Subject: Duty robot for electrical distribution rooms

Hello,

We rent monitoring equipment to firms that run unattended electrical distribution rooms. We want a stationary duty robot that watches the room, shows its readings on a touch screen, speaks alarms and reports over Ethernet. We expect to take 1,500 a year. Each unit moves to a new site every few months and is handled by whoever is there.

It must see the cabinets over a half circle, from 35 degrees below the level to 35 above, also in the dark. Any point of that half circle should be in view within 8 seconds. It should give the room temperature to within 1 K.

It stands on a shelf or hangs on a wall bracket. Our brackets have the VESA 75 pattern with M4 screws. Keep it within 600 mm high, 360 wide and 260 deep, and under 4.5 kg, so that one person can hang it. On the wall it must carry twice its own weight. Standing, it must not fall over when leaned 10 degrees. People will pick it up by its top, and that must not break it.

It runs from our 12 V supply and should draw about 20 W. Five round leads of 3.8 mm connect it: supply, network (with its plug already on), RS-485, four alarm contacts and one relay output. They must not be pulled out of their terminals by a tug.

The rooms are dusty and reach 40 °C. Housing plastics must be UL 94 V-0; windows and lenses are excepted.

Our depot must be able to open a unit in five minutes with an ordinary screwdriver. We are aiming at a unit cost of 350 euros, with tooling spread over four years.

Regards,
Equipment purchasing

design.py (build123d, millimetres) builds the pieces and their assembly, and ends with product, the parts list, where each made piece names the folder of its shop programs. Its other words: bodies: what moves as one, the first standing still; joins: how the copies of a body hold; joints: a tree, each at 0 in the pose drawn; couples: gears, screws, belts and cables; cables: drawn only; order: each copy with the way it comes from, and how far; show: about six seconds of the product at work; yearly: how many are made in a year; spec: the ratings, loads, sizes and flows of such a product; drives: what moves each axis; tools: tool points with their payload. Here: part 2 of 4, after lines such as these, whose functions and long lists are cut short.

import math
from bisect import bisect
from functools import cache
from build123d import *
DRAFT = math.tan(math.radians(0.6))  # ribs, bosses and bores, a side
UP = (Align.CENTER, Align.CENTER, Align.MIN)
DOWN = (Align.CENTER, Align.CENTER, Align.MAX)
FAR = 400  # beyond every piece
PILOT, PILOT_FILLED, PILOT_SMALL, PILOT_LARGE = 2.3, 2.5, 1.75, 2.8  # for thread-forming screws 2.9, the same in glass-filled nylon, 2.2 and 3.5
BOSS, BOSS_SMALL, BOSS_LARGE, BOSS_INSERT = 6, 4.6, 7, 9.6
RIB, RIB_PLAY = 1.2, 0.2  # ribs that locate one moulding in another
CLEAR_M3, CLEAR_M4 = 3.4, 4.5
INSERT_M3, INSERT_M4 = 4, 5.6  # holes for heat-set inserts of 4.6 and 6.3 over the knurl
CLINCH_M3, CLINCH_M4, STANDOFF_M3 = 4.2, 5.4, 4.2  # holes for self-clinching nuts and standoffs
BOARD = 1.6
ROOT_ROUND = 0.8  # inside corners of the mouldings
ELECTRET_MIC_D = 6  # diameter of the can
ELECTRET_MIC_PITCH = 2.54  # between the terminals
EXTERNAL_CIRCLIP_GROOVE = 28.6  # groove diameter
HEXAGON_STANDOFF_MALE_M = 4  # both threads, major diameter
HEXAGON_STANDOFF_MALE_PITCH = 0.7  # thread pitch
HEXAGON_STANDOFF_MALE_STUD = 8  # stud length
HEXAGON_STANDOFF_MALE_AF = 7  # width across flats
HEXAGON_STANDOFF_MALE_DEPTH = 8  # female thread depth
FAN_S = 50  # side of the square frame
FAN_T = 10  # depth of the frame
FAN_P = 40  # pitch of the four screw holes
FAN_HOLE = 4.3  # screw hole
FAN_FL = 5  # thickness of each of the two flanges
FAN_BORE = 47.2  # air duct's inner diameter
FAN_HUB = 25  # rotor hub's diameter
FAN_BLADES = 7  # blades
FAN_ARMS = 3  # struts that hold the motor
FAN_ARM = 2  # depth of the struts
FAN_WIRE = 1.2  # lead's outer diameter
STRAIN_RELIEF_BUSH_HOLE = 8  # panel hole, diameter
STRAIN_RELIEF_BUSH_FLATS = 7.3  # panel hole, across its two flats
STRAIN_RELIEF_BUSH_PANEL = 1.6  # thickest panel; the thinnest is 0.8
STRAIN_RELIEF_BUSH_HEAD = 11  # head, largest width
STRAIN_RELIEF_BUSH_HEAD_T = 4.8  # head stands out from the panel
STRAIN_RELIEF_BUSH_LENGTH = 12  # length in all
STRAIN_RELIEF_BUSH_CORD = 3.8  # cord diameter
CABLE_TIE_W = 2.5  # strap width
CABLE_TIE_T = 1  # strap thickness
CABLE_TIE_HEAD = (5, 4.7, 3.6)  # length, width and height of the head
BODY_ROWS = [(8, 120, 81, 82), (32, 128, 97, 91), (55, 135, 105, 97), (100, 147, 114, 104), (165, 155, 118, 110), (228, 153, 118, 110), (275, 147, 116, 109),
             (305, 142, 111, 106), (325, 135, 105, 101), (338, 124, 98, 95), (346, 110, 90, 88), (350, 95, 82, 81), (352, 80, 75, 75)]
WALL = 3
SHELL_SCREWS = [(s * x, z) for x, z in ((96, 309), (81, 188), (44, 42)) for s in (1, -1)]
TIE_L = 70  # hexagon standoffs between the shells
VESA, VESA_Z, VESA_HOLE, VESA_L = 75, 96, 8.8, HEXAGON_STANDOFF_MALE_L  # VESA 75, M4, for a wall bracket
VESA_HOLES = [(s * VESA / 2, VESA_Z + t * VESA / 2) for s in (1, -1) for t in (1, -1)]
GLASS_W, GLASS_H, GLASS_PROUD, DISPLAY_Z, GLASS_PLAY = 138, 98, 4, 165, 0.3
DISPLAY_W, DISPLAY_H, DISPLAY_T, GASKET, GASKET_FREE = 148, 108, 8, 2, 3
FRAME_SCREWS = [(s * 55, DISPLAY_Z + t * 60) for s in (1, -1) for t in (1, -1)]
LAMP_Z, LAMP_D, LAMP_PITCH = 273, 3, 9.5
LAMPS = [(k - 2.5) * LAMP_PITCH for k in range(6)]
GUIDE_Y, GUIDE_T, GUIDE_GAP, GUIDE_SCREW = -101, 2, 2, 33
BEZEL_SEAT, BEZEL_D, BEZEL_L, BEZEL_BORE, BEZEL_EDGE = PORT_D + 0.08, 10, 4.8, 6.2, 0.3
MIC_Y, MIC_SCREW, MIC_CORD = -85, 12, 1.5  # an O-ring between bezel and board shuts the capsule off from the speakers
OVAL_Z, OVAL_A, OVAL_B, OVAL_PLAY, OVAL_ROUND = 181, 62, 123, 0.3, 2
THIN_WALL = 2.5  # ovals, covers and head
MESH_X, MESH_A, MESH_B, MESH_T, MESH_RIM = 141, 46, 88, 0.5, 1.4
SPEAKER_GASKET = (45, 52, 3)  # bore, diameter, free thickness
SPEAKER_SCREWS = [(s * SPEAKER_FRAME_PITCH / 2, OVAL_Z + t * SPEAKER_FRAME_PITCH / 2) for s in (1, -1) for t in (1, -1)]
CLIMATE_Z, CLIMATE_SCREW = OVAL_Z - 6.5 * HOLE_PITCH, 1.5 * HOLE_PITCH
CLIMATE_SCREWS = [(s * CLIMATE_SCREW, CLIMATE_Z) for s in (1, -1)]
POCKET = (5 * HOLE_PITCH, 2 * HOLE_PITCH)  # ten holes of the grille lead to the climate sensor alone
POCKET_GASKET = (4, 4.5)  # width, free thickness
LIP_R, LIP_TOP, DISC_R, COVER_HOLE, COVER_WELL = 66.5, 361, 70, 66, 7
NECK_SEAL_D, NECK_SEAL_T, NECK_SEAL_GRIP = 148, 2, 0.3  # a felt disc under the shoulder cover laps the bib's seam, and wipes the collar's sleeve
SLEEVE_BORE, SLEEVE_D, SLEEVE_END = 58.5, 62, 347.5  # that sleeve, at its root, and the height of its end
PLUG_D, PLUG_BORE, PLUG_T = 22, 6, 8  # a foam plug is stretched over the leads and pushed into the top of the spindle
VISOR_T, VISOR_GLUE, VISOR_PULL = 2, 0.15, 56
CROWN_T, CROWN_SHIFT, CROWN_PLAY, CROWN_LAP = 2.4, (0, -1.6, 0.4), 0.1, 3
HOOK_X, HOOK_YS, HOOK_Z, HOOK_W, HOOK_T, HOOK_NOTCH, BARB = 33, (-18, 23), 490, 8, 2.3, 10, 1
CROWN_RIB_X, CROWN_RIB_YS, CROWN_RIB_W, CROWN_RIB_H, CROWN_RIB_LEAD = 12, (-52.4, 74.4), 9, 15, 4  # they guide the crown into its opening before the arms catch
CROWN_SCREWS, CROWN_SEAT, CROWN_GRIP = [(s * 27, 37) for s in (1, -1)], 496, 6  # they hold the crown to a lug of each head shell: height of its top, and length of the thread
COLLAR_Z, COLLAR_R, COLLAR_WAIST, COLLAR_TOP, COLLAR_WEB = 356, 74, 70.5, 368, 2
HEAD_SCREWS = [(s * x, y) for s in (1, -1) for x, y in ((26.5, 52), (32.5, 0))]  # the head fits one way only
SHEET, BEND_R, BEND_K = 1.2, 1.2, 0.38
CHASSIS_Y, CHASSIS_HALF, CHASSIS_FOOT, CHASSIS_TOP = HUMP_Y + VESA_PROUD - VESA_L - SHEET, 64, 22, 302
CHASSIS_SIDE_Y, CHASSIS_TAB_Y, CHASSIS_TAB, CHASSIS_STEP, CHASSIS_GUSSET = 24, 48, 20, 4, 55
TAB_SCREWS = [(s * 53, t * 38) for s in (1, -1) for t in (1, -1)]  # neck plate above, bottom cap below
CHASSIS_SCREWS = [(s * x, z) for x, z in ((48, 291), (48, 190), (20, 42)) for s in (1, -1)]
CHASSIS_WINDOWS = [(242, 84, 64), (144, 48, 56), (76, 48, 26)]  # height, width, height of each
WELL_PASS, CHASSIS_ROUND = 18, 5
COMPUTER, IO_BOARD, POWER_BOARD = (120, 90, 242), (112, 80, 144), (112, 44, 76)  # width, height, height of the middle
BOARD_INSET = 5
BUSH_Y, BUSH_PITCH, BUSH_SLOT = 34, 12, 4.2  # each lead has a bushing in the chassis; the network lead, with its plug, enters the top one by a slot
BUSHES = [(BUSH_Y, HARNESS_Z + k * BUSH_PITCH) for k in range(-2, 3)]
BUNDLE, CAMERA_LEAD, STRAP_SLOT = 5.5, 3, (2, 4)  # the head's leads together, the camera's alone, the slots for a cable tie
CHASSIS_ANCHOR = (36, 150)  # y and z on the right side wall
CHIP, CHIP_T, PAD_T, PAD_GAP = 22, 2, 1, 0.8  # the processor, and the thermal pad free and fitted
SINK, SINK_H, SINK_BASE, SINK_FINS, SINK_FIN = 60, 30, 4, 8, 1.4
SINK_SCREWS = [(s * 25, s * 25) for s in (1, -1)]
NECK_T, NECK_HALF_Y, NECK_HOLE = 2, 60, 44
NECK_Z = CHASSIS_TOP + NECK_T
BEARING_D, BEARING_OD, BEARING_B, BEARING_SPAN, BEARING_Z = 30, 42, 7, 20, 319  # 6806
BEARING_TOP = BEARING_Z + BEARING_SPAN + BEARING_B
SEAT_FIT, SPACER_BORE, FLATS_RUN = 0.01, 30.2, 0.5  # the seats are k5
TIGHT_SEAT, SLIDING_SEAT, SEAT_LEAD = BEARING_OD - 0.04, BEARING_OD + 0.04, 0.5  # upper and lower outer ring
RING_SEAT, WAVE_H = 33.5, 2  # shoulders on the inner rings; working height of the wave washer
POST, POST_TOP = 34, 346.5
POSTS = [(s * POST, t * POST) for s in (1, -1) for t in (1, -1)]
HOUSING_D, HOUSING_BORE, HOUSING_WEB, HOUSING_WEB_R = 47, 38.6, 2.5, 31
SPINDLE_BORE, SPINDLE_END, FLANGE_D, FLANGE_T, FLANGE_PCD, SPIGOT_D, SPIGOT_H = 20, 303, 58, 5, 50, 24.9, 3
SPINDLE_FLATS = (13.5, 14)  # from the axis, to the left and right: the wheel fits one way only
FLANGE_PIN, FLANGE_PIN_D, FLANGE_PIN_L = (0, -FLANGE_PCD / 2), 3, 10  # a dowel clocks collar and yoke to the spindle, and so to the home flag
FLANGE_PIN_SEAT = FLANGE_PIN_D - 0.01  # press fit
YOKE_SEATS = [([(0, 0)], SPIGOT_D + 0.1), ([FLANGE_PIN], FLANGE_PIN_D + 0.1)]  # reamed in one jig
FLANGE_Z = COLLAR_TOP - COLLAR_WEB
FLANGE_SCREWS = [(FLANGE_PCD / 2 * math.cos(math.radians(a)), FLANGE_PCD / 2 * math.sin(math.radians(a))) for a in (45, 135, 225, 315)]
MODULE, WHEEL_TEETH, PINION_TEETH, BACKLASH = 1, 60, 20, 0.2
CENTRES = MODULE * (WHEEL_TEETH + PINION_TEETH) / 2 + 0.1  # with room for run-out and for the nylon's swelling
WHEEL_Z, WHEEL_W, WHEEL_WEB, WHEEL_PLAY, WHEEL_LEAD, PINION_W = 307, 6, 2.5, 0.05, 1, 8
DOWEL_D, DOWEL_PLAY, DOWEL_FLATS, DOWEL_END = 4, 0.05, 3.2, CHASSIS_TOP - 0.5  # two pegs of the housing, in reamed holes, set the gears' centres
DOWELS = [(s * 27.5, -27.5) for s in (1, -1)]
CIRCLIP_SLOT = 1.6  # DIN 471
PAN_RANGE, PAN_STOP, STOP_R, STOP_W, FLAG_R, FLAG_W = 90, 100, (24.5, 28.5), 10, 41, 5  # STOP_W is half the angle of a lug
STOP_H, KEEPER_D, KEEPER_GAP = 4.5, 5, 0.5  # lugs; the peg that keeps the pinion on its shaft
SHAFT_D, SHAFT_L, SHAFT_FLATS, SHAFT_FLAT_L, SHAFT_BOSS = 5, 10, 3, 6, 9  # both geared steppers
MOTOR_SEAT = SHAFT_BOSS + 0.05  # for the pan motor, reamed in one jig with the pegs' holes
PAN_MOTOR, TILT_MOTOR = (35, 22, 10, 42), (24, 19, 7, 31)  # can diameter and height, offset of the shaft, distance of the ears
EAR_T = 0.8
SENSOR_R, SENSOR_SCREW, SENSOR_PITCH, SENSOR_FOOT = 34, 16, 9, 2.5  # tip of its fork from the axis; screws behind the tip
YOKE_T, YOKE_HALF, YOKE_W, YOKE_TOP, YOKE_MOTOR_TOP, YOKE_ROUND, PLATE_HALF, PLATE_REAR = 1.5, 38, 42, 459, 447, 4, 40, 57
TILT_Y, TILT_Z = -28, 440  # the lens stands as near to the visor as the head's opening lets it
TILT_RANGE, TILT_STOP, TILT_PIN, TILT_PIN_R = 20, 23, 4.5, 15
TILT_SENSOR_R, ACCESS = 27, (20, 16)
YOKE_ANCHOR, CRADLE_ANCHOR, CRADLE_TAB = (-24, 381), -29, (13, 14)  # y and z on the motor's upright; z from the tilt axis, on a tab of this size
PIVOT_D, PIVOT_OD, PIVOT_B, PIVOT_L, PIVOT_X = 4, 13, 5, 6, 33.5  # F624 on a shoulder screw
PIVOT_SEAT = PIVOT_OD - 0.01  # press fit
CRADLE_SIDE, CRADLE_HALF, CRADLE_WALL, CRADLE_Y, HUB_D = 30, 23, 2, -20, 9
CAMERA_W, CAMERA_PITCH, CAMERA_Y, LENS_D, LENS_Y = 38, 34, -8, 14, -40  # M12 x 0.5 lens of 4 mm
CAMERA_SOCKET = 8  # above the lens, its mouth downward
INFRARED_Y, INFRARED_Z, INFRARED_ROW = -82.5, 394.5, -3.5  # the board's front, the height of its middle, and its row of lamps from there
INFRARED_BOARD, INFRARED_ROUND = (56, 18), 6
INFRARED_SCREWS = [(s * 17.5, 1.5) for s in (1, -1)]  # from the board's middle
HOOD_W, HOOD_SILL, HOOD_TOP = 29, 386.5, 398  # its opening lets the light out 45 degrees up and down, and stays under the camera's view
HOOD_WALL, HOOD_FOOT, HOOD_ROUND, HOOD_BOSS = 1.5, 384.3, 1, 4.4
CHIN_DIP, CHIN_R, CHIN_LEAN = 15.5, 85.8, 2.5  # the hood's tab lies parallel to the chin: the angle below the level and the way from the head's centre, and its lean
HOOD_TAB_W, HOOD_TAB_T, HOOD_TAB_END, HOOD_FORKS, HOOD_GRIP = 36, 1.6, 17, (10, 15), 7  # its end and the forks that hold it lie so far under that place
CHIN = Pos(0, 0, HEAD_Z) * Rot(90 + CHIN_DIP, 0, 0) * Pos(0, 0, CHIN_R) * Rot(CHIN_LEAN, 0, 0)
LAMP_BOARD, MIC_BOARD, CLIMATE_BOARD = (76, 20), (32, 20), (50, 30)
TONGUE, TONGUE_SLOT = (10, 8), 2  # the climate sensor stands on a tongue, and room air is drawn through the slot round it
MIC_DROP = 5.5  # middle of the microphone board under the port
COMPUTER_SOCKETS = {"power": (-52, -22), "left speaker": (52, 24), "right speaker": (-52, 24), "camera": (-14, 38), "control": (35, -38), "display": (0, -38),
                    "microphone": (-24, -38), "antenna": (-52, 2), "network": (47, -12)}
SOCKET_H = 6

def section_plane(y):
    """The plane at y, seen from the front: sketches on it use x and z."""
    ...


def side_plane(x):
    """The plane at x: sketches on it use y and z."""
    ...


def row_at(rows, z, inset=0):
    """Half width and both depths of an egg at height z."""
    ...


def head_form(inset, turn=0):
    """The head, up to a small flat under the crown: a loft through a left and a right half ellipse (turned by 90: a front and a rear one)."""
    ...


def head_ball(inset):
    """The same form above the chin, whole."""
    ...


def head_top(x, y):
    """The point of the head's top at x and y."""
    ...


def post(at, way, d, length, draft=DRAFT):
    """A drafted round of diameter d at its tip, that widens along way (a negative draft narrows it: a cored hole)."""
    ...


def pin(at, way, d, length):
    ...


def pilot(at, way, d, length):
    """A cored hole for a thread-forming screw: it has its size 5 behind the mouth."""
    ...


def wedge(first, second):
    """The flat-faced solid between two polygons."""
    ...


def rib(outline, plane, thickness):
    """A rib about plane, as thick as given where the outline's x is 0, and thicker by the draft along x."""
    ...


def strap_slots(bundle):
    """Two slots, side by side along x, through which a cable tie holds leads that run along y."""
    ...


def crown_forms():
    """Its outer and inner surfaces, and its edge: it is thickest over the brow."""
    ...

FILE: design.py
def crown_hooks():
    """Four snap arms: the arms, and the notches that catch; these slope at 45 degrees, so that the crown can be prised off."""
    arms, notches = [], []
    for y in HOOK_YS:
        top, tip = head_top(HOOK_X, y).Z + 1.5, HOOK_Z - 5
        outline = [(0, -HOOK_T), (0, -BARB - 0.3), (3.5, 0), (top - tip, 0.2), (top - tip, -HOOK_T - 0.25)]
        arms.append(rib(outline, Plane((HOOK_X, y, tip), x_dir=(0, 0, 1), z_dir=(0, 1, 0)), HOOK_W))
        x, z = HOOK_X - BARB - 0.1, HOOK_Z + 0.1
        notch = [(x, z), (x + 2, z - 2), (FAR / 4, z - 2), (FAR / 4, z + HOOK_NOTCH), (x, z + HOOK_NOTCH)]
        notches.append(wedge(*([(u, y + s * (HOOK_W / 2 + 1), v) for u, v in notch] for s in (1, -1))))
    return [shapes + [s.mirror(Plane.YZ) for s in shapes] for shapes in (arms, notches)]


def crown_ribs():
    """Four rigid ribs with a long lead-in, that bear on the front and rear edges of the opening."""
    ribs, high = [], 2 * CROWN_RIB_H
    outline = [(0, -CROWN_RIB_LEAD - 2), (0, -CROWN_RIB_LEAD), (CROWN_RIB_H / 2, -0.04), (high, 0.2), (high, -CROWN_RIB_W - CROWN_RIB_LEAD)]
    for y in CROWN_RIB_YS:
        tip = head_top(CROWN_RIB_X, y).Z - CROWN_RIB_H
        for x in (CROWN_RIB_X, -CROWN_RIB_X):
            ribs.append(rib(outline, Plane((x, y, tip), x_dir=(0, 0, 1), z_dir=(-math.copysign(1, y), 0, 0)), RIB) & head_ball(-CROWN_PLAY - 0.6))
    return ribs


def crown_wells():
    """Two sunk screw seats that stand on the head shells' lugs: their outsides and their hollows."""
    outside = [post((x, y, CROWN_SEAT), (0, 0, 1), COVER_WELL + 4, 10, 2 * DRAFT) & head_ball(-CROWN_PLAY - 0.6) for x, y in CROWN_SCREWS]
    hollow = [post((x, y, CROWN_SEAT + 2), (0, 0, 1), COVER_WELL, 10, 2 * DRAFT) + pin((x, y, CROWN_SEAT), (0, 0, 1), CLEAR_M3, 3) for x, y in CROWN_SCREWS]
    return outside, hollow


def make_crown():
    outer, inner, edge = crown_forms()
    arms, notches = crown_hooks()
    outside, hollow = crown_wells()
    with BuildPart() as crown:
        add(outer)
        add(edge, mode=Mode.INTERSECT)
        add(inner, mode=Mode.SUBTRACT)
        add([arm - notch for arm, notch in zip(arms, notches)] + crown_ribs() + outside)
        add(hollow, mode=Mode.SUBTRACT)
    return crown.part


def make_neck_collar():
    inner, web = LIP_R + 1.5, COLLAR_TOP - COLLAR_WEB
    with BuildPart() as collar:
        with BuildSketch(Plane.XZ):
            with BuildLine():
                Polyline((COLLAR_WAIST, COLLAR_Z + 6), (COLLAR_WAIST - 0.15, COLLAR_TOP - 1), (COLLAR_WAIST - 1.1, COLLAR_TOP), (SPIGOT_D / 2 + 0.1, COLLAR_TOP), (SPIGOT_D / 2 + 0.1, web),
                         (inner - 0.9, web), (inner - 0.1, web - 0.8), (inner + 0.1, COLLAR_Z + 3), (COLLAR_R - 3, COLLAR_Z), (COLLAR_R, COLLAR_Z), (COLLAR_R - 0.1, COLLAR_Z + 1))
                RadiusArc((COLLAR_R - 0.1, COLLAR_Z + 1), (COLLAR_WAIST, COLLAR_Z + 6), 6)  # the flare
            make_face()
        revolve(axis=Axis.Z)
        with BuildSketch(Plane.XZ):  # the sleeve that runs in the neck's felt, with a lead-in
            bore, skin, lean = SLEEVE_BORE / 2, SLEEVE_D / 2, (web - SLEEVE_END) * DRAFT
            Polygon((bore, web), (bore + lean, SLEEVE_END + 0.3), (bore + lean + 0.2, SLEEVE_END), (skin - lean - 0.5, SLEEVE_END), (skin - lean, SLEEVE_END + 1.5), (skin, web), align=None)
        revolve(axis=Axis.Z)
        add([post((x, y, COLLAR_Z + 2), (0, 0, 1), BOSS, web - COLLAR_Z - 1) for x, y in HEAD_SCREWS])
        with Locations(Plane.XY.offset(COLLAR_TOP)):
            with Locations(*HEAD_SCREWS):
                Hole(PILOT / 2)
            with Locations(*FLANGE_SCREWS, FLANGE_PIN):
                Hole(CLEAR_M3 / 2)
    return collar.part


# ---------------------------------------------------------------- chassis and fittings of the body


def board_holes(board):
    """The four mounting holes of a board, from its middle."""
    return [(s * (board[0] / 2 - BOARD_INSET), t * (board[1] / 2 - BOARD_INSET)) for s in (1, -1) for t in (1, -1)]


BOARD_SCREWS = [(x, board[2] + z) for board in (COMPUTER, IO_BOARD, POWER_BOARD) for x, z in board_holes(board)]
CHASSIS_HOLES = [(BOARD_SCREWS, STANDOFF_M3), (VESA_HOLES, CLINCH_M4), (CHASSIS_SCREWS, CLEAR_M4), (SHELL_SCREWS[-2:], WELL_PASS)]


def chassis_side():
    """Outline of a side wall as (y, z), from the lower tab's bend round the front to the upper one's."""
    low, high, nose = CHASSIS_FOOT + BEND_R + SHEET, CHASSIS_TOP - BEND_R - SHEET, 20
    return [(-CHASSIS_TAB_Y, low), (-CHASSIS_TAB_Y, CHASSIS_FOOT + nose), (CHASSIS_SIDE_Y, CHASSIS_FOOT + CHASSIS_GUSSET),
            (CHASSIS_SIDE_Y, CHASSIS_TOP - CHASSIS_GUSSET), (-CHASSIS_TAB_Y, CHASSIS_TOP - nose), (-CHASSIS_TAB_Y, high)]


def channel(width, depth, thickness, radius):
    """Section of a bent channel, outside sizes; its back lies on the x axis and its legs point to +y."""
    with BuildSketch() as section:
        for inset, mode in ((0, Mode.ADD), (thickness, Mode.SUBTRACT)):
            with Locations((0, depth)):
                RectangleRounded(width - 2 * inset, 2 * (depth - inset), radius + thickness - inset, mode=mode)
        Rectangle(width, depth, align=(Align.CENTER, Align.MIN), mode=Mode.INTERSECT)
    return section.sketch


def bush_holes():
    """The bushings' holes in the left side wall, as (y, z)."""
    with BuildSketch() as holes:
        with Locations(*BUSHES):
            add(double_d(STRAIN_RELIEF_BUSH_HOLE, STRAIN_RELIEF_BUSH_FLATS), rotation=90)
        with Locations(BUSHES[-1]):
            Rectangle(BUSH_Y - CHASSIS_SIDE_Y + 1, BUSH_SLOT, align=(Align.MAX, Align.CENTER))
    return holes.sketch


def make_chassis():
    back, side = CHASSIS_Y + SHEET, chassis_side()
    low, high = CHASSIS_FOOT + CHASSIS_STEP, CHASSIS_TOP - CHASSIS_STEP
    with BuildPart() as chassis:
        extrude(Plane((0, back, CHASSIS_FOOT), x_dir=(-1, 0, 0), z_dir=(0, 0, 1)) * channel(2 * CHASSIS_HALF, back + CHASSIS_TAB_Y, SHEET, BEND_R), CHASSIS_TOP - CHASSIS_FOOT)
        with BuildSketch(Plane.YZ):
            Polygon(*side, (CHASSIS_TAB_Y, side[-1][1]), (CHASSIS_TAB_Y, high), (back, high), (back, low), (CHASSIS_TAB_Y, low), (CHASSIS_TAB_Y, side[0][1]), align=None)
        extrude(amount=CHASSIS_HALF, both=True, mode=Mode.INTERSECT)
        for z, turn in ((CHASSIS_FOOT, 1), (CHASSIS_TOP, -1)):  # tabs, bent inward
            with BuildSketch(Plane((0, 0, z), x_dir=(turn, 0, 0), z_dir=(0, -1, 0))):
                add(channel(2 * CHASSIS_HALF, 4, SHEET, BEND_R))
                Rectangle(2 * (CHASSIS_HALF - CHASSIS_TAB), 20, mode=Mode.SUBTRACT)
            extrude(amount=CHASSIS_TAB_Y, both=True)
        with BuildSketch(section_plane(back)):
            for spots, d in CHASSIS_HOLES:
                with Locations(*spots):
                    Circle(d / 2)
            for z, w, h in CHASSIS_WINDOWS:
                with Locations((0, z)):
                    RectangleRounded(w, h, CHASSIS_ROUND)
        extrude(amount=SHEET, mode=Mode.SUBTRACT)
        add([pin((x, y, z - 2), (0, 0, 1), CLINCH_M4, 4) for x, y in TAB_SCREWS for z in (CHASSIS_FOOT, CHASSIS_TOP)], mode=Mode.SUBTRACT)
        extrude(side_plane(CHASSIS_HALF) * bush_holes(), SHEET, dir=(-1, 0, 0), mode=Mode.SUBTRACT)
        extrude(side_plane(-CHASSIS_HALF) * Pos(*CHASSIS_ANCHOR) * strap_slots(BUNDLE), SHEET, dir=(1, 0, 0), mode=Mode.SUBTRACT)
    return chassis.part


def make_display_frame():
    with BuildPart() as frame:
        with BuildSketch() as plate:
            RectangleRounded(DISPLAY_W, DISPLAY_H, 3)
            with GridLocations(2 * FRAME_SCREWS[0][0], 0, 2, 1):
                SlotCenterToCenter(2 * (FRAME_SCREWS[0][1] - DISPLAY_Z), 12, rotation=90)
            RectangleRounded(DISPLAY_W - 24, DISPLAY_H - 24, 5, mode=Mode.SUBTRACT)
            with Locations(*[(x, z - DISPLAY_Z) for x, z in FRAME_SCREWS]):
                Circle(CLEAR_M3 / 2, mode=Mode.SUBTRACT)
        extrude(plate.sketch, SHEET)
    return frame.part


def make_display_gasket():
    with BuildPart() as gasket:
        with BuildSketch():
            RectangleRounded(DISPLAY_W, DISPLAY_H, 2)
            RectangleRounded(GLASS_W + 1, GLASS_H + 1, 1.5, mode=Mode.SUBTRACT)
        extrude(amount=GASKET_FREE)
    return gasket.part


def make_dust_mesh():
    with BuildPart() as mesh:
        with BuildSketch():
            Ellipse(MESH_A, MESH_B)
            with Locations(*[(y, z - OVAL_Z) for y, z in SPEAKER_SCREWS + CLIMATE_SCREWS]):
                Circle(BOSS / 2 + 0.25, mode=Mode.SUBTRACT)
        extrude(amount=MESH_T)
    return mesh.part


def make_speaker_gasket():
    with BuildPart() as gasket:
        with BuildSketch():
            Circle(SPEAKER_GASKET[1] / 2)
            Circle(SPEAKER_GASKET[0] / 2, mode=Mode.SUBTRACT)
        extrude(amount=SPEAKER_GASKET[2])
    return gasket.part


def make_climate_gasket():
    width, thickness = POCKET_GASKET
    with BuildPart() as gasket:
        with BuildSketch():
            RectangleRounded(POCKET[0] + width, POCKET[1] + width, 2)
            RectangleRounded(POCKET[0] - width, POCKET[1] - width, 1, mode=Mode.SUBTRACT)
        extrude(amount=thickness)
    return gasket.part


def make_neck_seal():
    with BuildPart() as seal:
        with BuildSketch():
            Circle(NECK_SEAL_D / 2)
            Circle(SLEEVE_D / 2 - 0.2 - NECK_SEAL_GRIP, mode=Mode.SUBTRACT)  # the sleeve's draft takes 0.2
            with Locations(*POSTS):
                Circle(COVER_WELL / 2 + 2.3, mode=Mode.SUBTRACT)  # the cover's screw wells centre it
        extrude(amount=NECK_SEAL_T)
    return seal.part


def make_spindle_plug():
    with BuildPart() as plug:
        with BuildSketch():
            Circle(PLUG_D / 2)
            Circle(PLUG_BORE / 2, mode=Mode.SUBTRACT)
        extrude(amount=PLUG_T)
    return plug.part


def make_light_guide():
    """Its face against the bosses is z = 0; the six pins point to +z."""
    half, front, _ = row_at(BODY_ROWS, LAMP_Z)
    with BuildPart() as guide:
        with BuildSketch():
            SlotCenterToCenter(2 * GUIDE_SCREW, 7)
        extrude(amount=-GUIDE_T)
        for x in LAMPS:
            reach = round(front * math.sqrt(1 - (x / half) ** 2) + GUIDE_Y - 0.2, 1)
            add(post((x, 0, 0), (0, 0, 1), LAMP_D - 0.1, reach, -DRAFT * 0.9))
        with Locations((GUIDE_SCREW, 0, -GUIDE_T), (-GUIDE_SCREW, 0, -GUIDE_T)):
            Cylinder(BOSS / 2, GUIDE_GAP, align=DOWN)
            Cylinder(CLEAR_M3 / 2, 10, mode=Mode.SUBTRACT)
    return guide.part


def make_port_bezel():
    """Pressed in from behind; its shoulder is z = 0."""
    with BuildPart() as bezel:
        Cylinder(BEZEL_SEAT / 2, WALL, align=UP)
        Cylinder(BEZEL_D / 2, BEZEL_L, align=DOWN)
        Cylinder(BEZEL_BORE / 2, 20, mode=Mode.SUBTRACT)
        chamfer(bezel.edges().group_by(Axis.Z)[-1], BEZEL_EDGE)
    return bezel.part


def bare_board(width, height, holes, hole, corner=2):
    with BuildPart() as board:
        with BuildSketch():
            RectangleRounded(width, height, corner)
            with Locations(*holes):
                Circle(hole / 2, mode=Mode.SUBTRACT)
        extrude(amount=BOARD)
    return board.part


def make_control_board():
    return bare_board(*IO_BOARD[:2], board_holes(IO_BOARD), 3.2)


def make_power_board():
    return bare_board(*POWER_BOARD[:2], board_holes(POWER_BOARD), 3.2)


def make_indicator_board():
    return bare_board(*LAMP_BOARD, [(s * GUIDE_SCREW, 0) for s in (1, -1)], 3.2)


def make_microphone_board():
    with BuildPart() as board:
        add(bare_board(*MIC_BOARD, [(s * MIC_SCREW, MIC_DROP) for s in (1, -1)], 2.4))
        with Locations(*[(s * ELECTRET_MIC_PITCH / 2, MIC_DROP, BOARD) for s in (1, -1)]):
            Hole(0.4)
    return board.part


def tongue_slot():
    """The slot round three sides of the climate sensor."""
    with BuildSketch() as slot:
        with GridLocations(TONGUE[0], 0, 2, 1):
            SlotCenterToCenter(TONGUE[1], TONGUE_SLOT, rotation=90)
        with Locations((0, TONGUE[1] / 2)):
            Rectangle(TONGUE[0], TONGUE_SLOT)
    return slot.sketch


def make_climate_board():
    with BuildPart() as board:
        add(bare_board(*CLIMATE_BOARD, [(s * CLIMATE_SCREW, 0) for s in (1, -1)], 3.2))
        extrude(tongue_slot(), BOARD, dir=(0, 0, 1), mode=Mode.SUBTRACT)
    return board.part


def make_infrared_board():
    return bare_board(*INFRARED_BOARD, INFRARED_SCREWS, 2.4, INFRARED_ROUND)


# ---------------------------------------------------------------- pan joint

PAN_MOTOR_SCREWS = [(s * PAN_MOTOR[3] / 2, -CENTRES - PAN_MOTOR[2]) for s in (1, -1)]
PAN_SENSOR_SCREWS = [(s * SENSOR_PITCH / 2, SENSOR_R + SENSOR_SCREW) for s in (1, -1)]
NECK_SEATS = [([(0, -CENTRES)], MOTOR_SEAT), (DOWELS, DOWEL_D)]  # the reamed holes


def make_neck_plate():
    with BuildPart() as plate:
        with BuildSketch():
            RectangleRounded(2 * CHASSIS_HALF, 2 * NECK_HALF_Y, 16)
            for spots, d in (([(0, 0)], NECK_HOLE), *NECK_SEATS, (TAB_SCREWS, CLEAR_M4), (POSTS, CLEAR_M3), (PAN_MOTOR_SCREWS + PAN_SENSOR_SCREWS, CLINCH_M3)):
                with Locations(*spots):
                    Circle(d / 2, mode=Mode.SUBTRACT)
        extrude(amount=NECK_T)
    return plate.part


def stop_block(first, last, z, height):
    """A lug or rib of the pan stop, between two angles."""
    with BuildPart() as block:
        with BuildSketch(Plane.XY.offset(z)):
            Polygon(*[Vector(r, 0).rotate(Axis.Z, a) for r, a in ((STOP_R[0], first), (STOP_R[1], first), (STOP_R[1], last), (STOP_R[0], last))], align=None)
        extrude(amount=height, taper=1)
    return block.part


def dowel(x, y):
    """A peg under the housing's web; the right one is relieved toward the left one."""
    d, neck = DOWEL_D - DOWEL_PLAY, NECK_Z + 0.5
    with BuildPart() as peg:
        with Locations((x, y, DOWEL_END)):
            Cylinder(d / 2, neck - DOWEL_END, align=UP)
            chamfer(peg.edges().group_by(Axis.Z)[0], 0.5)
            Box(DOWEL_FLATS if x < 0 else DOWEL_D, DOWEL_D, neck - DOWEL_END, align=UP, mode=Mode.INTERSECT)
        add(post((x, y, neck), (0, 0, 1), d, BEARING_Z - neck + 1))
    return peg.part


def housing(stock):
    """The bearing housing, with stock on the radius of both seats."""
    web, floor, seat = BEARING_Z + HOUSING_WEB, BEARING_Z + BEARING_B + WAVE_H, BEARING_TOP - BEARING_B
    outer, mouth, inner, middle = HOUSING_D / 2, BEARING_OD / 2 + SEAT_LEAD, HOUSING_BORE / 2, (NECK_Z + POST_TOP) / 2
    tight, sliding, lead = TIGHT_SEAT / 2 - stock, SLIDING_SEAT / 2 - stock, SEAT_LEAD + stock
    with BuildPart() as body:
        with BuildSketch(Plane.XY.offset(BEARING_Z)):
            Circle(HOUSING_WEB_R)
            for turn in (45, -45):
                SlotCenterToCenter(2 * math.hypot(POST, POST), 10, rotation=turn)
            with Locations((0, -CENTRES)):
                Circle(KEEPER_D / 2 + 2)
                Rectangle(KEEPER_D + 4, CENTRES - outer, align=(Align.CENTER, Align.MIN))
            Circle(outer - 1, mode=Mode.SUBTRACT)
        extrude(amount=HOUSING_WEB)
        with BuildSketch(Plane.XZ):  # the upper ring stands on a shoulder; the lower one slides, under the wave washer
            Polygon((mouth, BEARING_Z), (outer + 0.1, BEARING_Z), (outer - 0.2, BEARING_TOP), (mouth, BEARING_TOP), (tight, BEARING_TOP - lead), (tight - stock / 2, seat),
                    (inner + 0.12, seat), (inner, floor), (sliding - stock / 2, floor), (sliding, BEARING_Z + lead), align=None)
        revolve(axis=Axis.Z)
        for x, y in POSTS:
            add([post((x, y, POST_TOP), (0, 0, -1), BOSS, POST_TOP - web + 1), post((x, y, NECK_Z), (0, 0, 1), BOSS, BEARING_Z - NECK_Z + 1)])
            way, high = Vector(x, y).normalized(), BEARING_TOP - 8 - web
            add(rib([(0, outer - 1), (high + 1, outer - 1), (high + 1, math.hypot(x, y)), (0, math.hypot(x, y))], Plane((0, 0, web + high), x_dir=(0, 0, -1), z_dir=(-way.Y, way.X, 0)), 1.5))
            add([pilot((x, y, POST_TOP), (0, 0, -1), PILOT_FILLED, POST_TOP - middle - 1.2), pilot((x, y, NECK_Z), (0, 0, 1), PILOT_FILLED, middle - NECK_Z - 1.2)], mode=Mode.SUBTRACT)
        for s in (1, -1):
            add(stop_block(*sorted(90 + s * (PAN_STOP + STOP_W + a) for a in (0, 2 * STOP_W)), BEARING_Z, -STOP_H))
        keeper = CHASSIS_TOP + SHAFT_L - SHAFT_FLAT_L + PINION_W + KEEPER_GAP
        add([post((0, -CENTRES, keeper), (0, 0, 1), KEEPER_D, BEARING_Z - keeper), *(dowel(x, y) for x, y in DOWELS)])
    return body.part


def make_bearing_housing():
    return housing(0)


def spindle_outline():
    """Radius and height, from the lower end to the spigot."""
    seat, groove, under = (BEARING_D + SEAT_FIT) / 2, WHEEL_Z - CIRCLIP_SLOT, FLANGE_Z - FLANGE_T
    return [(seat - 0.5, SPINDLE_END), (seat, SPINDLE_END + 0.5), (seat, groove), (EXTERNAL_CIRCLIP_GROOVE / 2, groove), (EXTERNAL_CIRCLIP_GROOVE / 2, WHEEL_Z), (seat, WHEEL_Z), (seat, BEARING_TOP),
            (RING_SEAT / 2, BEARING_TOP), (RING_SEAT / 2, under), (FLANGE_D / 2 - 0.5, under), (FLANGE_D / 2, under + 0.5), (FLANGE_D / 2, FLANGE_Z), (SPIGOT_D / 2, FLANGE_Z),
            (SPIGOT_D / 2, FLANGE_Z + SPIGOT_H - 0.5), (SPIGOT_D / 2 - 0.5, FLANGE_Z + SPIGOT_H)]


def make_spindle():
    top, bore = FLANGE_Z + SPIGOT_H, SPINDLE_BORE / 2
    with BuildPart() as spindle:
        with BuildSketch(Plane.XZ):
            Polygon(*spindle_outline(), (bore + 1, top), (bore, top - 1), (bore, SPINDLE_END + 1), (bore + 1, SPINDLE_END), align=None)
        revolve(axis=Axis.Z)
        with Locations(*[(s * (flat + 5), 0, BEARING_Z + FLATS_RUN) for s, flat in zip((1, -1), SPINDLE_FLATS)]):
            Box(10, 30, 20, align=DOWN, mode=Mode.SUBTRACT)  # flats that drive the wheel
        with Locations(*[(x, y, FLANGE_Z) for x, y in FLANGE_SCREWS]):
            Hole(3 / 2, FLANGE_T)  # M3
        with Locations((*FLANGE_PIN, FLANGE_Z)):
            Hole(FLANGE_PIN_SEAT / 2, FLANGE_T)
    return spindle.part


def make_bearing_spacer():
    with BuildPart() as spacer:
        with BuildSketch():
            Circle(RING_SEAT / 2)
            Circle(SPACER_BORE / 2, mode=Mode.SUBTRACT)
        extrude(amount=BEARING_SPAN - BEARING_B)
    return spacer.part


def gear_outline(teeth):
    """Involute teeth of 20 degrees, one of them on the x axis."""
    pitch, angle = MODULE * teeth / 2, math.radians(20)
    base, root, tip = pitch * math.cos(angle), pitch - 1.25 * MODULE, pitch + MODULE
    start = max(base, root)
    involute = lambda r: math.tan(a := math.acos(min(base / r, 1))) - a
    half = lambda r: math.degrees((math.pi * MODULE - BACKLASH) / 4 / pitch + involute(pitch) - involute(r))
    with BuildSketch() as gear:
        with BuildLine():
            for k in range(teeth):
                at = lambda r, side, tooth=k: Vector(r, 0).rotate(Axis.Z, 360 * tooth / teeth + side * half(r))
                for side in (-1, 1):
                    ThreePointArc(at(start, side), at(pitch, side), at(tip, side))
                    if root < start:
                        Line(at(root, side), at(start, side))
                Line(at(tip, -1), at(tip, 1))
                Line(at(root, 1), at(root, -1, k + 1))
        make_face()
    return gear.sketch


def double_d(d, flats):
    """A round with two flats, which face x."""
    with BuildSketch() as shape:
        Circle(d / 2)
        Rectangle(flats, d + 1, mode=Mode.INTERSECT)
    return shape.sketch


def make_pan_wheel():
    top, hub, tip = WHEEL_Z + WHEEL_W, RING_SEAT / 2, MODULE * (WHEEL_TEETH / 2 + 1)
    with BuildPart() as wheel:
        extrude(Plane.XY.offset(WHEEL_Z) * gear_outline(WHEEL_TEETH), WHEEL_W, dir=(0, 0, 1))
        with BuildSketch(Plane.XZ) as hollow:
            Polygon((hub + 0.3, WHEEL_Z), (26.3, WHEEL_Z), (26.1, top - WHEEL_WEB), (hub + 0.5, top - WHEEL_WEB), align=None)
            fillet(hollow.vertices().group_by(Axis.Y)[-1], ROOT_ROUND)
        revolve(axis=Axis.Z, mode=Mode.SUBTRACT)
        with BuildSketch(Plane.XZ):  # the teeth's lead-in for the pinion
            Polygon((tip - 2 * MODULE, WHEEL_Z), (tip + MODULE, WHEEL_Z), (tip + MODULE, WHEEL_Z + 1.5 * WHEEL_LEAD), align=None)
        revolve(axis=Axis.Z, mode=Mode.SUBTRACT)
        add(post((0, 0, BEARING_Z), (0, 0, -1), RING_SEAT, BEARING_Z - top, 2 * DRAFT))
        with Locations((0, STOP_R[1], top)):
            Box(FLAG_W, FLAG_R - STOP_R[1], WHEEL_WEB, align=(Align.CENTER, Align.MIN, Align.MAX))  # home flag
        add(stop_block(90 - STOP_W, 90 + STOP_W, top, STOP_H))
        with BuildSketch(Plane.XY.offset(WHEEL_Z)):
            Circle((BEARING_D + SEAT_FIT + WHEEL_PLAY) / 2)
            with Locations(((SPINDLE_FLATS[0] - SPINDLE_FLATS[1]) / 2, 0)):
                Rectangle(sum(SPINDLE_FLATS) + 0.1, BEARING_OD, mode=Mode.INTERSECT)
        extrude(amount=BEARING_Z - WHEEL_Z, mode=Mode.SUBTRACT)
        chamfer(wheel.faces().sort_by(Axis.Z)[-1].inner_wires()[0].edges(), SEAT_LEAD)
    return wheel.part


def make_pan_pinion():
    with BuildPart() as pinion:
        extrude(gear_outline(PINION_TEETH), PINION_W, dir=(0, 0, 1))
        with BuildSketch(Plane.XZ) as hollow:
            Polygon((4.2, PINION_W), (6.8, PINION_W), (6.6, 2.5), (4.4, 2.5), align=None)
            fillet(hollow.vertices().group_by(Axis.Y)[0], ROOT_ROUND)
        revolve(axis=Axis.Z, mode=Mode.SUBTRACT)
        extrude(double_d(SHAFT_D - 0.04, SHAFT_FLATS - 0.04), PINION_W, mode=Mode.SUBTRACT)
    return pinion.part


# ---------------------------------------------------------------- tilt joint

TILT_MOTOR_SCREWS = [(TILT_Y + s * TILT_MOTOR[3] / 2, TILT_Z - TILT_MOTOR[2]) for s in (1, -1)]
TILT_SENSOR_SCREWS = [(TILT_Y + s * SENSOR_PITCH / 2, TILT_Z - TILT_SENSOR_R - SENSOR_SCREW) for s in (1, -1)]
RELIEF = (2, 33)  # width of the reliefs beside the uprights, and how near to the middle they reach

def stop_notch():
    """The notch in the pivot's upright as (y, z): the cradle's pin meets its flanks."""
    a = math.radians(TILT_STOP)
    flank = lambda z: ((z - TILT_Z) * math.tan(a) + TILT_PIN / 2 / math.cos(a), z)
    left = [flank(YOKE_TOP), flank(TILT_Z + TILT_PIN_R - TILT_PIN)]
    return [(TILT_Y + y, z) for y, z in left] + [(TILT_Y - y, z) for y, z in left[::-1]]


def yoke_plate():
    front = TILT_Y - YOKE_W / 2
    with BuildSketch() as plate:
        with Locations((0, front)):
            RectangleRounded(2 * PLATE_HALF, PLATE_REAR - front, YOKE_ROUND, align=(Align.CENTER, Align.MIN))
        with Locations(*[(s * (RELIEF[1] + 10), TILT_Y) for s in (1, -1)]):
            Rectangle(20, YOKE_W + 2 * RELIEF[0], mode=Mode.SUBTRACT)
    return plate.sketch


def make_yoke():
    with BuildPart() as yoke:
        extrude(Plane.XY.offset(COLLAR_TOP) * yoke_plate(), YOKE_T)
        extrude(Plane((0, TILT_Y, COLLAR_TOP), x_dir=(1, 0, 0), z_dir=(0, -1, 0)) * channel(2 * YOKE_HALF, YOKE_TOP - COLLAR_TOP, YOKE_T, YOKE_T), YOKE_W / 2, both=True)
        with Locations((-YOKE_HALF, TILT_Y, YOKE_MOTOR_TOP)):
            Box(10, YOKE_W, YOKE_TOP - YOKE_MOTOR_TOP, align=UP, mode=Mode.SUBTRACT)
        fillet(yoke.edges().filter_by(Axis.X).filter_by_position(Axis.Z, YOKE_MOTOR_TOP - 1, YOKE_TOP + 1), YOKE_ROUND)
        for spots, d in (*YOKE_SEATS, (FLANGE_SCREWS + HEAD_SCREWS, CLEAR_M3)):
            add([pin((x, y, COLLAR_TOP), (0, 0, 1), d, YOKE_T) for x, y in spots], mode=Mode.SUBTRACT)
        with BuildSketch(side_plane(YOKE_HALF - YOKE_T)):  # pivot side
            with Locations((TILT_Y, TILT_Z)):
                Circle(PIVOT_SEAT / 2)
            with Locations(*TILT_SENSOR_SCREWS):
                Circle(CLINCH_M3 / 2)
            Polygon(*stop_notch()[::-1], align=None)
        extrude(amount=YOKE_T, dir=(1, 0, 0), mode=Mode.SUBTRACT)
        with BuildSketch(side_plane(-YOKE_HALF)):  # motor side, with a window for the driver and the motor's lead
            with Locations((TILT_Y, TILT_Z)):
                Circle(SHAFT_BOSS / 2 + 0.1)
            with Locations(*TILT_MOTOR_SCREWS):
                Circle(CLINCH_M3 / 2)
            with Locations((TILT_Y, TILT_SENSOR_SCREWS[0][1])):
                RectangleRounded(*ACCESS, YOKE_ROUND)
            with Locations(YOKE_ANCHOR):
                add(strap_slots(BUNDLE), rotation=90)
        extrude(amount=YOKE_T, mode=Mode.SUBTRACT)
    return yoke.part


CAMERA_SCREWS = [(s * CAMERA_PITCH / 2, t * CAMERA_PITCH / 2) for s in (1, -1) for t in (1, -1)]
HUB_END = YOKE_HALF - SHAFT_L + SHAFT_FLAT_L


def cradle_tray(inset, front):
    """The drafted box of the cradle from its rim, on the tilt axis, to y = front."""
    return wedge(*([(s * (CRADLE_SIDE - inset + y * DRAFT), y, t * (CRADLE_HALF - inset + y * DRAFT)) for s, t in ((1, 1), (-1, 1), (-1, -1), (1, -1))] for y in (0, front)))


def cradle_bores():
    """Along the tilt axis: the motor's flatted shaft, and the insert for the shoulder screw."""
    inner = CRADLE_SIDE - CRADLE_WALL
    return extrude(side_plane(-inner) * double_d(SHAFT_D - 0.04, SHAFT_FLATS - 0.04), -40), pin((inner, 0, 0), (1, 0, 0), INSERT_M3, 40)


def make_camera_cradle():
    inner, low, front = CRADLE_SIDE - CRADLE_WALL, CRADLE_HALF - CRADLE_WALL, CRADLE_Y - CRADLE_WALL
    with BuildPart() as cradle:
        add(cradle_tray(0, front))
        add(cradle_tray(CRADLE_WALL, CRADLE_Y), mode=Mode.SUBTRACT)
        add([pin((inner, 0, 0), (1, 0, 0), HUB_D, PIVOT_X - inner), pin((-inner, 0, 0), (-1, 0, 0), HUB_D, HUB_END - inner)])
        add(pin((inner, 0, TILT_PIN_R), (1, 0, 0), TILT_PIN, YOKE_HALF + 0.5 - inner))  # stop pin
        with Locations((inner, 0, -low)):
            Box(CRADLE_WALL, FLAG_W, TILT_SENSOR_R + 7 - low, align=(Align.MIN, Align.CENTER, Align.MAX))  # home flag
        add([post((x, CAMERA_Y, z), (0, -1, 0), BOSS_SMALL, CAMERA_Y - CRADLE_Y) for x, z in CAMERA_SCREWS])
        with BuildSketch(section_plane(0)):  # the tab that the camera's lead is tied to
            with Locations((0, -low)):
                Rectangle(*CRADLE_TAB, align=(Align.CENTER, Align.MAX))
            with Locations((0, CRADLE_ANCHOR)):
                add(strap_slots(CAMERA_LEAD), mode=Mode.SUBTRACT)
        extrude(amount=CRADLE_WALL)
        add([pilot((x, CAMERA_Y, z), (0, -1, 0), PILOT_SMALL - 0.05, CAMERA_Y - CRADLE_Y - 2) for x, z in CAMERA_SCREWS], mode=Mode.SUBTRACT)
        add([pin((0, CRADLE_Y, 0), (0, -1, 0), LENS_D + 2, CRADLE_WALL), *cradle_bores()], mode=Mode.SUBTRACT)
    return cradle.part


def hood_tab():
    """Side view, as (y, z), of the ledge under the infrared board and of the tab that hangs from it; the first three points are its front."""
    chin, lean = Plane(CHIN), math.radians(CHIN_DIP + CHIN_LEAN)
    end, ledge = chin.from_local_coords((0, -HOOD_TAB_END, 0)).Z, INFRARED_Z - INFRARED_BOARD[1] / 2 - 0.1
    on_tab = lambda z, depth=0: (chin.origin.Y + (chin.origin.Z - z) * math.tan(lean) + depth / math.cos(lean), z)
    return [(INFRARED_Y, HOOD_FOOT), on_tab(HOOD_FOOT - 0.4), on_tab(end), on_tab(end + 0.05, HOOD_TAB_T), on_tab(ledge - 0.05, HOOD_TAB_T), (INFRARED_Y, ledge)]


def make_lamp_hood():
    """A short tube from the upright board to the sloping visor."""
    seat = section_plane(INFRARED_Y)
    with BuildPart() as hood:
        for low, high, wall, taper, mode in ((HOOD_FOOT, HOOD_TOP + HOOD_WALL, HOOD_WALL, 1, Mode.ADD), (HOOD_SILL, HOOD_TOP, 0, -1, Mode.SUBTRACT)):
            with BuildSketch(seat):
                with Locations((0, (low + high) / 2)):
                    RectangleRounded(HOOD_W + 2 * wall, high - low, HOOD_ROUND + wall)
            extrude(amount=10, taper=taper, mode=mode)
        add(head_form(THIN_WALL + VISOR_T + 2 * VISOR_GLUE, 90), mode=Mode.INTERSECT)
        for x, z in INFRARED_SCREWS:
            tip = (x, INFRARED_Y - HOOD_BOSS, INFRARED_Z + z)
            add(post(tip, (0, 1, 0), BOSS_SMALL, HOOD_BOSS))
            add(pin(tip, (0, 1, 0), PILOT_SMALL, HOOD_BOSS), mode=Mode.SUBTRACT)
        with BuildSketch(Plane.YZ):
            Polygon(*hood_tab(), align=None)
        extrude(amount=HOOD_TAB_W / 2, both=True)
    return hood.part


# ---------------------------------------------------------------- bought parts


def make_display():
    """Its shoulder is z = 0, and the glass faces +z."""
    with BuildPart() as display:
        with BuildSketch():
            RectangleRounded(GLASS_W, GLASS_H, 1.5)
        extrude(amount=GASKET + WALL + GLASS_PROUD)
        chamfer(display.edges().group_by(Axis.Z)[-1], 0.5)
        Box(DISPLAY_W, DISPLAY_H, DISPLAY_T, align=DOWN)
        with Locations((0, 0, -DISPLAY_T)):
            Box(30, 8, 4, align=DOWN)  # socket
    return display.part


def make_computer():
    with BuildPart() as computer:
        add(bare_board(*COMPUTER[:2], board_holes(COMPUTER), 3.2))
        with Locations((0, 0, BOARD)):
            with Locations(*SINK_SCREWS):
                Hole(3.2 / 2)
            Box(CHIP, CHIP, CHIP_T, align=UP)  # processor
            with GridLocations(52, 18, 2, 2):
                Box(9, 13, 1.2, align=UP)  # memory and interfaces
            for name, at in COMPUTER_SOCKETS.items():
                with Locations(at):
                    Box(*{"network": (16, 16, 14), "display": (24, 5, SOCKET_H)}.get(name, (5, 10, SOCKET_H) if abs(at[0]) > 50 else (10, 5, SOCKET_H)), align=UP)
    return computer.part


def make_heat_sink():
    """Its underside is z = 0; the fins stand upright and far apart, for still air."""
    with BuildPart() as sink:
        Box(SINK, SINK, SINK_BASE, align=UP)
        with GridLocations((SINK - SINK_FIN) / (SINK_FINS - 1), 0, SINK_FINS, 1):
            Box(SINK_FIN, SINK, SINK_H, align=UP)
        with Locations(*SINK_SCREWS):
            Cylinder(3, CHIP_T + PAD_GAP, align=DOWN)  # feet
            Cylinder(3 / 2, 2 * SINK_BASE, mode=Mode.SUBTRACT)  # M3
    return sink.part


def make_thermal_pad():
    with BuildPart() as pad:
        Box(CHIP, CHIP, PAD_T, align=UP)
    return pad.part


def make_fan_frame():
    with BuildPart() as frame:
        with BuildSketch(Plane.XY, Plane.XY.offset(FAN_T - FAN_FL)):
            RectangleRounded(FAN_S, FAN_S, (FAN_S - FAN_P) * 0.42)
        extrude(amount=FAN_FL)
        with Locations((0, 0, FAN_T / 2)):
            Cylinder(FAN_S / 2 - 0.2, FAN_T)
            Cylinder(FAN_BORE / 2, FAN_T, mode=Mode.SUBTRACT)
        with Locations((0, 0, FAN_ARM / 2)):
            Cylinder(FAN_HUB / 2, FAN_ARM)  # motor's base, with the circuit board inside
        reach = (FAN_BORE + 1 - FAN_HUB) / 2 + 1
        for k in range(FAN_ARMS):
            with Locations(Location((0, 0, 0), (0, 0, 360 / FAN_ARMS * k - 90)) * Location((FAN_HUB / 2 - 1 + reach / 2, 0, FAN_ARM / 2))):
                Box(reach, 2 * FAN_WIRE + 1.4, FAN_ARM)
        with Locations(*[(x, y, FAN_T / 2) for x in (-FAN_P / 2, FAN_P / 2) for y in (-FAN_P / 2, FAN_P / 2)]):
            Cylinder(FAN_HOLE / 2, FAN_T, mode=Mode.SUBTRACT)
        with Locations((0, -FAN_HUB / 2 + 1 - FAN_S / 2, FAN_WIRE / 2)):
            Box(2 * FAN_WIRE + 0.1, FAN_S, FAN_WIRE + 0.1, mode=Mode.SUBTRACT)  # the leads' channel, out through the flange
    return frame.part


def make_fan_rotor():
    low, high = FAN_ARM + 0.4, FAN_T - 0.5
    tall, tip = high - low - 0.8, FAN_BORE / 2 - 0.012 * FAN_S - 0.1
    with BuildPart() as blade:
        for r, lean in ((FAN_HUB / 2 - 0.6, 48), (tip + 2, 28)):
            c, s = math.cos(math.radians(lean)), math.sin(math.radians(lean))
            half = tall / s / 2 * 0.94
            with BuildSketch(Plane((r, 0, (low + high) / 2), (0, c, s), (1, 0, 0))):
                with BuildLine():
                    ThreePointArc((-half, 0), (0, half * 0.14 + 0.5 + FAN_S / 150), (half, 0))
                    ThreePointArc((half, 0), (0, half * 0.14), (-half, 0))
                make_face()
        loft()
        with Locations((0, 0, (low + high) / 2)):
            Cylinder(tip, high - low, mode=Mode.INTERSECT)
    with BuildPart() as rotor:
        with Locations((0, 0, (low + high) / 2)):
            Cylinder(FAN_HUB / 2, high - low)
        fillet(rotor.edges().group_by(Axis.Z)[-1], FAN_HUB * 0.04)
        for k in range(FAN_BLADES):
            add(blade.part.rotate(Axis.Z, 360 / FAN_BLADES * k))
    return rotor.part


def make_fan_leads():
    start, end = -FAN_HUB / 2 + 0.9, -FAN_S / 2 - 12
    with BuildPart() as leads:
        with Locations(*[Location((x, (start + end) / 2, FAN_WIRE / 2), (90, 0, 0)) for x in (-FAN_WIRE / 2, FAN_WIRE / 2)]):
            Cylinder(FAN_WIRE / 2 - 0.02, start - end)
    return leads.part


def make_antenna():
    with BuildPart() as antenna:
        Box(42, 14, 0.4, align=UP)
        Cylinder(2, 2, align=UP)
    return antenna.part


def make_camera():
    """The board's front is z = 0, and the lens looks to +z."""
    reach = CAMERA_Y - LENS_Y
    with BuildPart() as camera:
        with Locations((0, 0, -BOARD)):
            add(bare_board(CAMERA_W, CAMERA_W, CAMERA_SCREWS, 2.3))
            with Locations((0, CAMERA_SOCKET)):
                Box(10, 4, 5, align=DOWN)
        Box(17, 17, 6, align=UP)
        Cylinder(LENS_D / 2, reach, align=UP)
        with Locations((0, 0, reach)):
            Cone(3, 5.5, 1.5, align=DOWN, mode=Mode.SUBTRACT)
    return camera.part


def geared_stepper(can, height, offset, ears):
    """Its face is z = 0, about the shaft; the can hangs below, toward -y."""
    with BuildPart() as motor:
        with Locations((0, -offset)):
            Cylinder(can / 2, height, align=DOWN)
        fillet(motor.edges().group_by(Axis.Z)[0], 0.8)
        with BuildSketch():
            with Locations((0, -offset)):
                SlotCenterToCenter(ears, 7)
                with GridLocations(ears, 0, 2, 1):
                    Circle(CLEAR_M3 / 2, mode=Mode.SUBTRACT)
        extrude(amount=-EAR_T)
        with Locations((0, -offset - can / 2, -1.5)):
            Box(14.6, 6, height - 2.5, align=DOWN)  # wire cover
        Cylinder(SHAFT_BOSS / 2, 1.5, align=UP)
        Cylinder(SHAFT_D / 2 + 0.05, 12, mode=Mode.SUBTRACT)
    return motor.part


def make_pan_motor():
    return geared_stepper(*PAN_MOTOR)


def make_tilt_motor():
    return geared_stepper(*TILT_MOTOR)


def make_motor_shaft():
    with BuildPart() as shaft:
        with Locations((0, 0, SHAFT_L - SHAFT_FLAT_L)):
            Cylinder(SHAFT_D / 2, SHAFT_L - SHAFT_FLAT_L + 5.9, align=DOWN)
        extrude(double_d(SHAFT_D, SHAFT_FLATS), SHAFT_L)
        chamfer(shaft.edges().group_by(Axis.Z)[-1], 0.3)
    return shaft.part


def make_home_sensor():
    """It stands on z = 0, with the tip of its fork at y = 0."""
    with BuildPart() as sensor:
        Box(6, 12, 13, align=(Align.CENTER, Align.MIN, Align.MIN))
        with Locations((0, 0, 5)):
            Box(6, 8, 5, align=(Align.CENTER, Align.MIN, Align.MIN), mode=Mode.SUBTRACT)
        with BuildSketch():
            with Locations((0, SENSOR_SCREW)):
                RectangleRounded(SENSOR_PITCH + 7, 8, 2)
                with GridLocations(SENSOR_PITCH, 0, 2, 1):
                    Circle(1.6, mode=Mode.SUBTRACT)
        extrude(amount=SENSOR_FOOT)
    return sensor.part


def ring(inside, outside, height, edge=0):
    with BuildPart() as part:
        Cylinder(outside / 2, height, align=UP)
        Cylinder(inside / 2, height, align=UP, mode=Mode.SUBTRACT)
        if edge:
            chamfer(part.edges().filter_by(GeomType.CIRCLE), edge)
    return part.part


def ball_track(play):
    """The room that the balls of a pan bearing take between its rings."""
    return Solid.make_torus((BEARING_D + BEARING_OD) / 4, 1.8 + play, Plane.XY.offset(BEARING_B / 2))


def make_pan_bearing_outer_ring():
    with BuildPart() as outer:
        add(ring(35.1, BEARING_OD, BEARING_B, 0.3))
        with Locations((0, 0, 0), (0, 0, BEARING_B)):
            Cylinder(18.9, 1, mode=Mode.SUBTRACT)  # the shields lie back
        add(ball_track(0.02), mode=Mode.SUBTRACT)
    return outer.part


def make_pan_bearing_inner_ring():
    with BuildPart() as inner:
        add(ring(BEARING_D, 34.8, BEARING_B, 0.3))
        add(ball_track(0))
    return inner.part


def make_tilt_bearing_outer_ring():
    return ring(7, PIVOT_OD, PIVOT_B) + Pos(0, 0, PIVOT_B - 1) * ring(7, PIVOT_OD + 2, 1)


def make_tilt_bearing_inner_ring():
    return ring(PIVOT_D, 6.9, PIVOT_B)


def make_wave_washer():
    lift = (WAVE_H - 0.5) / 2
    edges = [Edge.make_spline([Vector(r, 0, lift + lift * math.cos(math.radians(3 * a))).rotate(Axis.Z, a) for a in range(0, 360, 10)], periodic=True) for r in (17.5, 20.8)]
    with BuildPart() as washer:
        extrude(Face.make_surface_from_curves(*edges), 0.5, dir=(0, 0, 1))
    return washer.part


def make_shoulder_screw():
    with BuildPart() as screw:
        with BuildSketch(Plane.XZ):
            Polygon((0, -7), (1.2, -7), (1.5, -6.7), (1.5, -1.5), (1.1, -1.5), (1.1, 0), (PIVOT_D / 2, 0), (PIVOT_D / 2, PIVOT_L), (3.5, PIVOT_L), (3.5, PIVOT_L + 3), (0, PIVOT_L + 3), align=None)
        revolve(axis=Axis.Z)
        with BuildSketch(Plane.XY.offset(PIVOT_L + 3)):
            RegularPolygon(1, 6, major_radius=False)
        extrude(amount=-1.5, mode=Mode.SUBTRACT)
    return screw.part


def hexagon_standoff(length):
    up, down = (Align.CENTER, Align.CENTER, Align.MIN), (Align.CENTER, Align.CENTER, Align.MAX)
    with BuildPart() as standoff:
        Cylinder(0.59 * HEXAGON_STANDOFF_MALE_AF, length, align=up)
        chamfer(standoff.edges().filter_by(GeomType.CIRCLE), 0.08 * HEXAGON_STANDOFF_MALE_AF)  # turned ends, which cut the hexagon's corners
        with BuildSketch():
            RegularPolygon(HEXAGON_STANDOFF_MALE_AF / 2, 6, major_radius=False, rotation=30)
        extrude(amount=length, mode=Mode.INTERSECT)
        with Locations((0, 0, length)):
            Cylinder(HEXAGON_STANDOFF_MALE_M / 2, HEXAGON_STANDOFF_MALE_DEPTH, align=down, mode=Mode.SUBTRACT)  # female thread, at its major diameter
        Cylinder(HEXAGON_STANDOFF_MALE_M / 2 - 0.65 * HEXAGON_STANDOFF_MALE_PITCH, 1.5 * HEXAGON_STANDOFF_MALE_PITCH, align=down)  # undercut
        with Locations((0, 0, -1.5 * HEXAGON_STANDOFF_MALE_PITCH)):
            Cylinder(HEXAGON_STANDOFF_MALE_M / 2, HEXAGON_STANDOFF_MALE_STUD - 1.5 * HEXAGON_STANDOFF_MALE_PITCH, align=down)  # stud
        chamfer(standoff.edges().group_by(Axis.Z)[0], 0.6 * HEXAGON_STANDOFF_MALE_PITCH)
    return standoff.part


def make_tie_standoff():
    return hexagon_standoff(TIE_L)


def make_wall_mount_standoff():
    return hexagon_standoff(VESA_L)


def cable_tie(bundle, sheet):
    """Drawn tight round leads that run along y, and round the web between two slots of a sheet whose face is z = 0."""
    with BuildPart() as tie:
        with BuildSketch(Plane.XZ) as strap:
            for grow, mode in ((CABLE_TIE_T, Mode.ADD), (0, Mode.SUBTRACT)):
                with Locations((0, bundle / 2)):
                    Circle(bundle / 2 + grow, mode=mode)
                    Rectangle(bundle + 2 * grow, bundle / 2 + sheet + grow, align=(Align.CENTER, Align.MAX), mode=mode)
            fillet(strap.vertices().group_by(Axis.Y)[0], CABLE_TIE_T)
        extrude(amount=CABLE_TIE_W / 2, both=True)
        with Locations((0, 0, bundle)):
            Box(*CABLE_TIE_HEAD, align=UP)
    return tie.part


def make_chassis_cable_tie():
    return cable_tie(BUNDLE, SHEET)


def make_yoke_cable_tie():
    return cable_tie(BUNDLE, YOKE_T)


def make_cradle_cable_tie():
    return cable_tie(CAMERA_LEAD, CRADLE_WALL)


def make_strain_relief_bushing():
    tail, cord = STRAIN_RELIEF_BUSH_LENGTH - STRAIN_RELIEF_BUSH_HEAD_T, STRAIN_RELIEF_BUSH_CORD
    with BuildPart() as bushing:
        Cylinder(STRAIN_RELIEF_BUSH_HOLE / 2 - 0.1, STRAIN_RELIEF_BUSH_PANEL + 0.1, align=DOWN)
        with Locations((0, 0, -tail)):
            Cone(STRAIN_RELIEF_BUSH_HOLE / 2 - 0.9, STRAIN_RELIEF_BUSH_HOLE / 2 + 0.5, tail - STRAIN_RELIEF_BUSH_PANEL - 0.1, align=UP)  # snaps behind the panel
        Box(2 * STRAIN_RELIEF_BUSH_HOLE, STRAIN_RELIEF_BUSH_FLATS - 0.2, 2 * STRAIN_RELIEF_BUSH_LENGTH, mode=Mode.INTERSECT)
        with BuildSketch():
            Circle(STRAIN_RELIEF_BUSH_HEAD / 2)
            Rectangle(STRAIN_RELIEF_BUSH_HEAD, STRAIN_RELIEF_BUSH_FLATS + 2.4, mode=Mode.INTERSECT)
        extrude(amount=STRAIN_RELIEF_BUSH_HEAD_T)
        fillet(bushing.faces().sort_by(Axis.Z)[-1].edges(), 0.8)
        with BuildSketch(Plane.XY.offset(-tail)):
            Circle(cord / 2)
        extrude(amount=STRAIN_RELIEF_BUSH_LENGTH, mode=Mode.SUBTRACT)
        for y, z in ((0.5, -tail), (-0.5, -0.35 * tail), (0.5, 0.4 * STRAIN_RELIEF_BUSH_HEAD_T)):
            with BuildSketch(Plane.XY.offset(z)):
                with Locations((0, y)):
                    Circle(cord / 2)
            extrude(amount=0.4 * tail, mode=Mode.SUBTRACT)  # what stays between are the ridges that bend and grip the cord
        with Locations((0, 0, -tail)):
            Box(2 * STRAIN_RELIEF_BUSH_HOLE, 0.3, tail, align=UP, mode=Mode.SUBTRACT)  # split between the halves
        Box(STRAIN_RELIEF_BUSH_HEAD, 0.3, STRAIN_RELIEF_BUSH_HEAD_T, align=(Align.MAX, Align.CENTER, Align.MIN), mode=Mode.SUBTRACT)  # the other side of the head is the hinge
    return bushing.part


def make_microphone_seal():
    with BuildPart() as seal:
        Torus((ELECTRET_MIC_D + MIC_CORD) / 2, MIC_CORD / 2)
    return seal.part


def pan_head_screw(d, length, head, height, point=0):
    with BuildPart() as screw:
        with BuildSketch(Plane.XZ):
            tip = [(0.1 * d, -length), (d / 2, point - length)] if point else [(0.39 * d, -length), (d / 2, 0.12 * d - length)]
            Polygon((0, -length), *tip, (d / 2, 0), (head / 2, 0), (head / 2, 0.45 * height), (0.43 * head, 0.8 * height), (0.3 * head, height), (0, height), align=None)
        revolve(axis=Axis.Z)
        with Locations((0, 0, height)):
            for turn in (0, 90):
                Box(0.5 * head, 0.12 * head, 0.55 * height, rotation=(0, 0, turn), align=DOWN, mode=Mode.SUBTRACT)
    return screw.part


def clinch_nut(d, shank, body, height):
    with BuildPart() as nut:
        Cylinder(body / 2, height, align=UP)
        Cylinder(shank / 2, 0.9, align=DOWN)
        Cylinder(d / 2, 10, mode=Mode.SUBTRACT)
    return nut.part


def insert(d, hole, length):
    with BuildPart() as bush:
        Cylinder(hole / 2, length, align=DOWN)
        Cylinder(d / 2, length, align=DOWN, mode=Mode.SUBTRACT)
    return bush.part
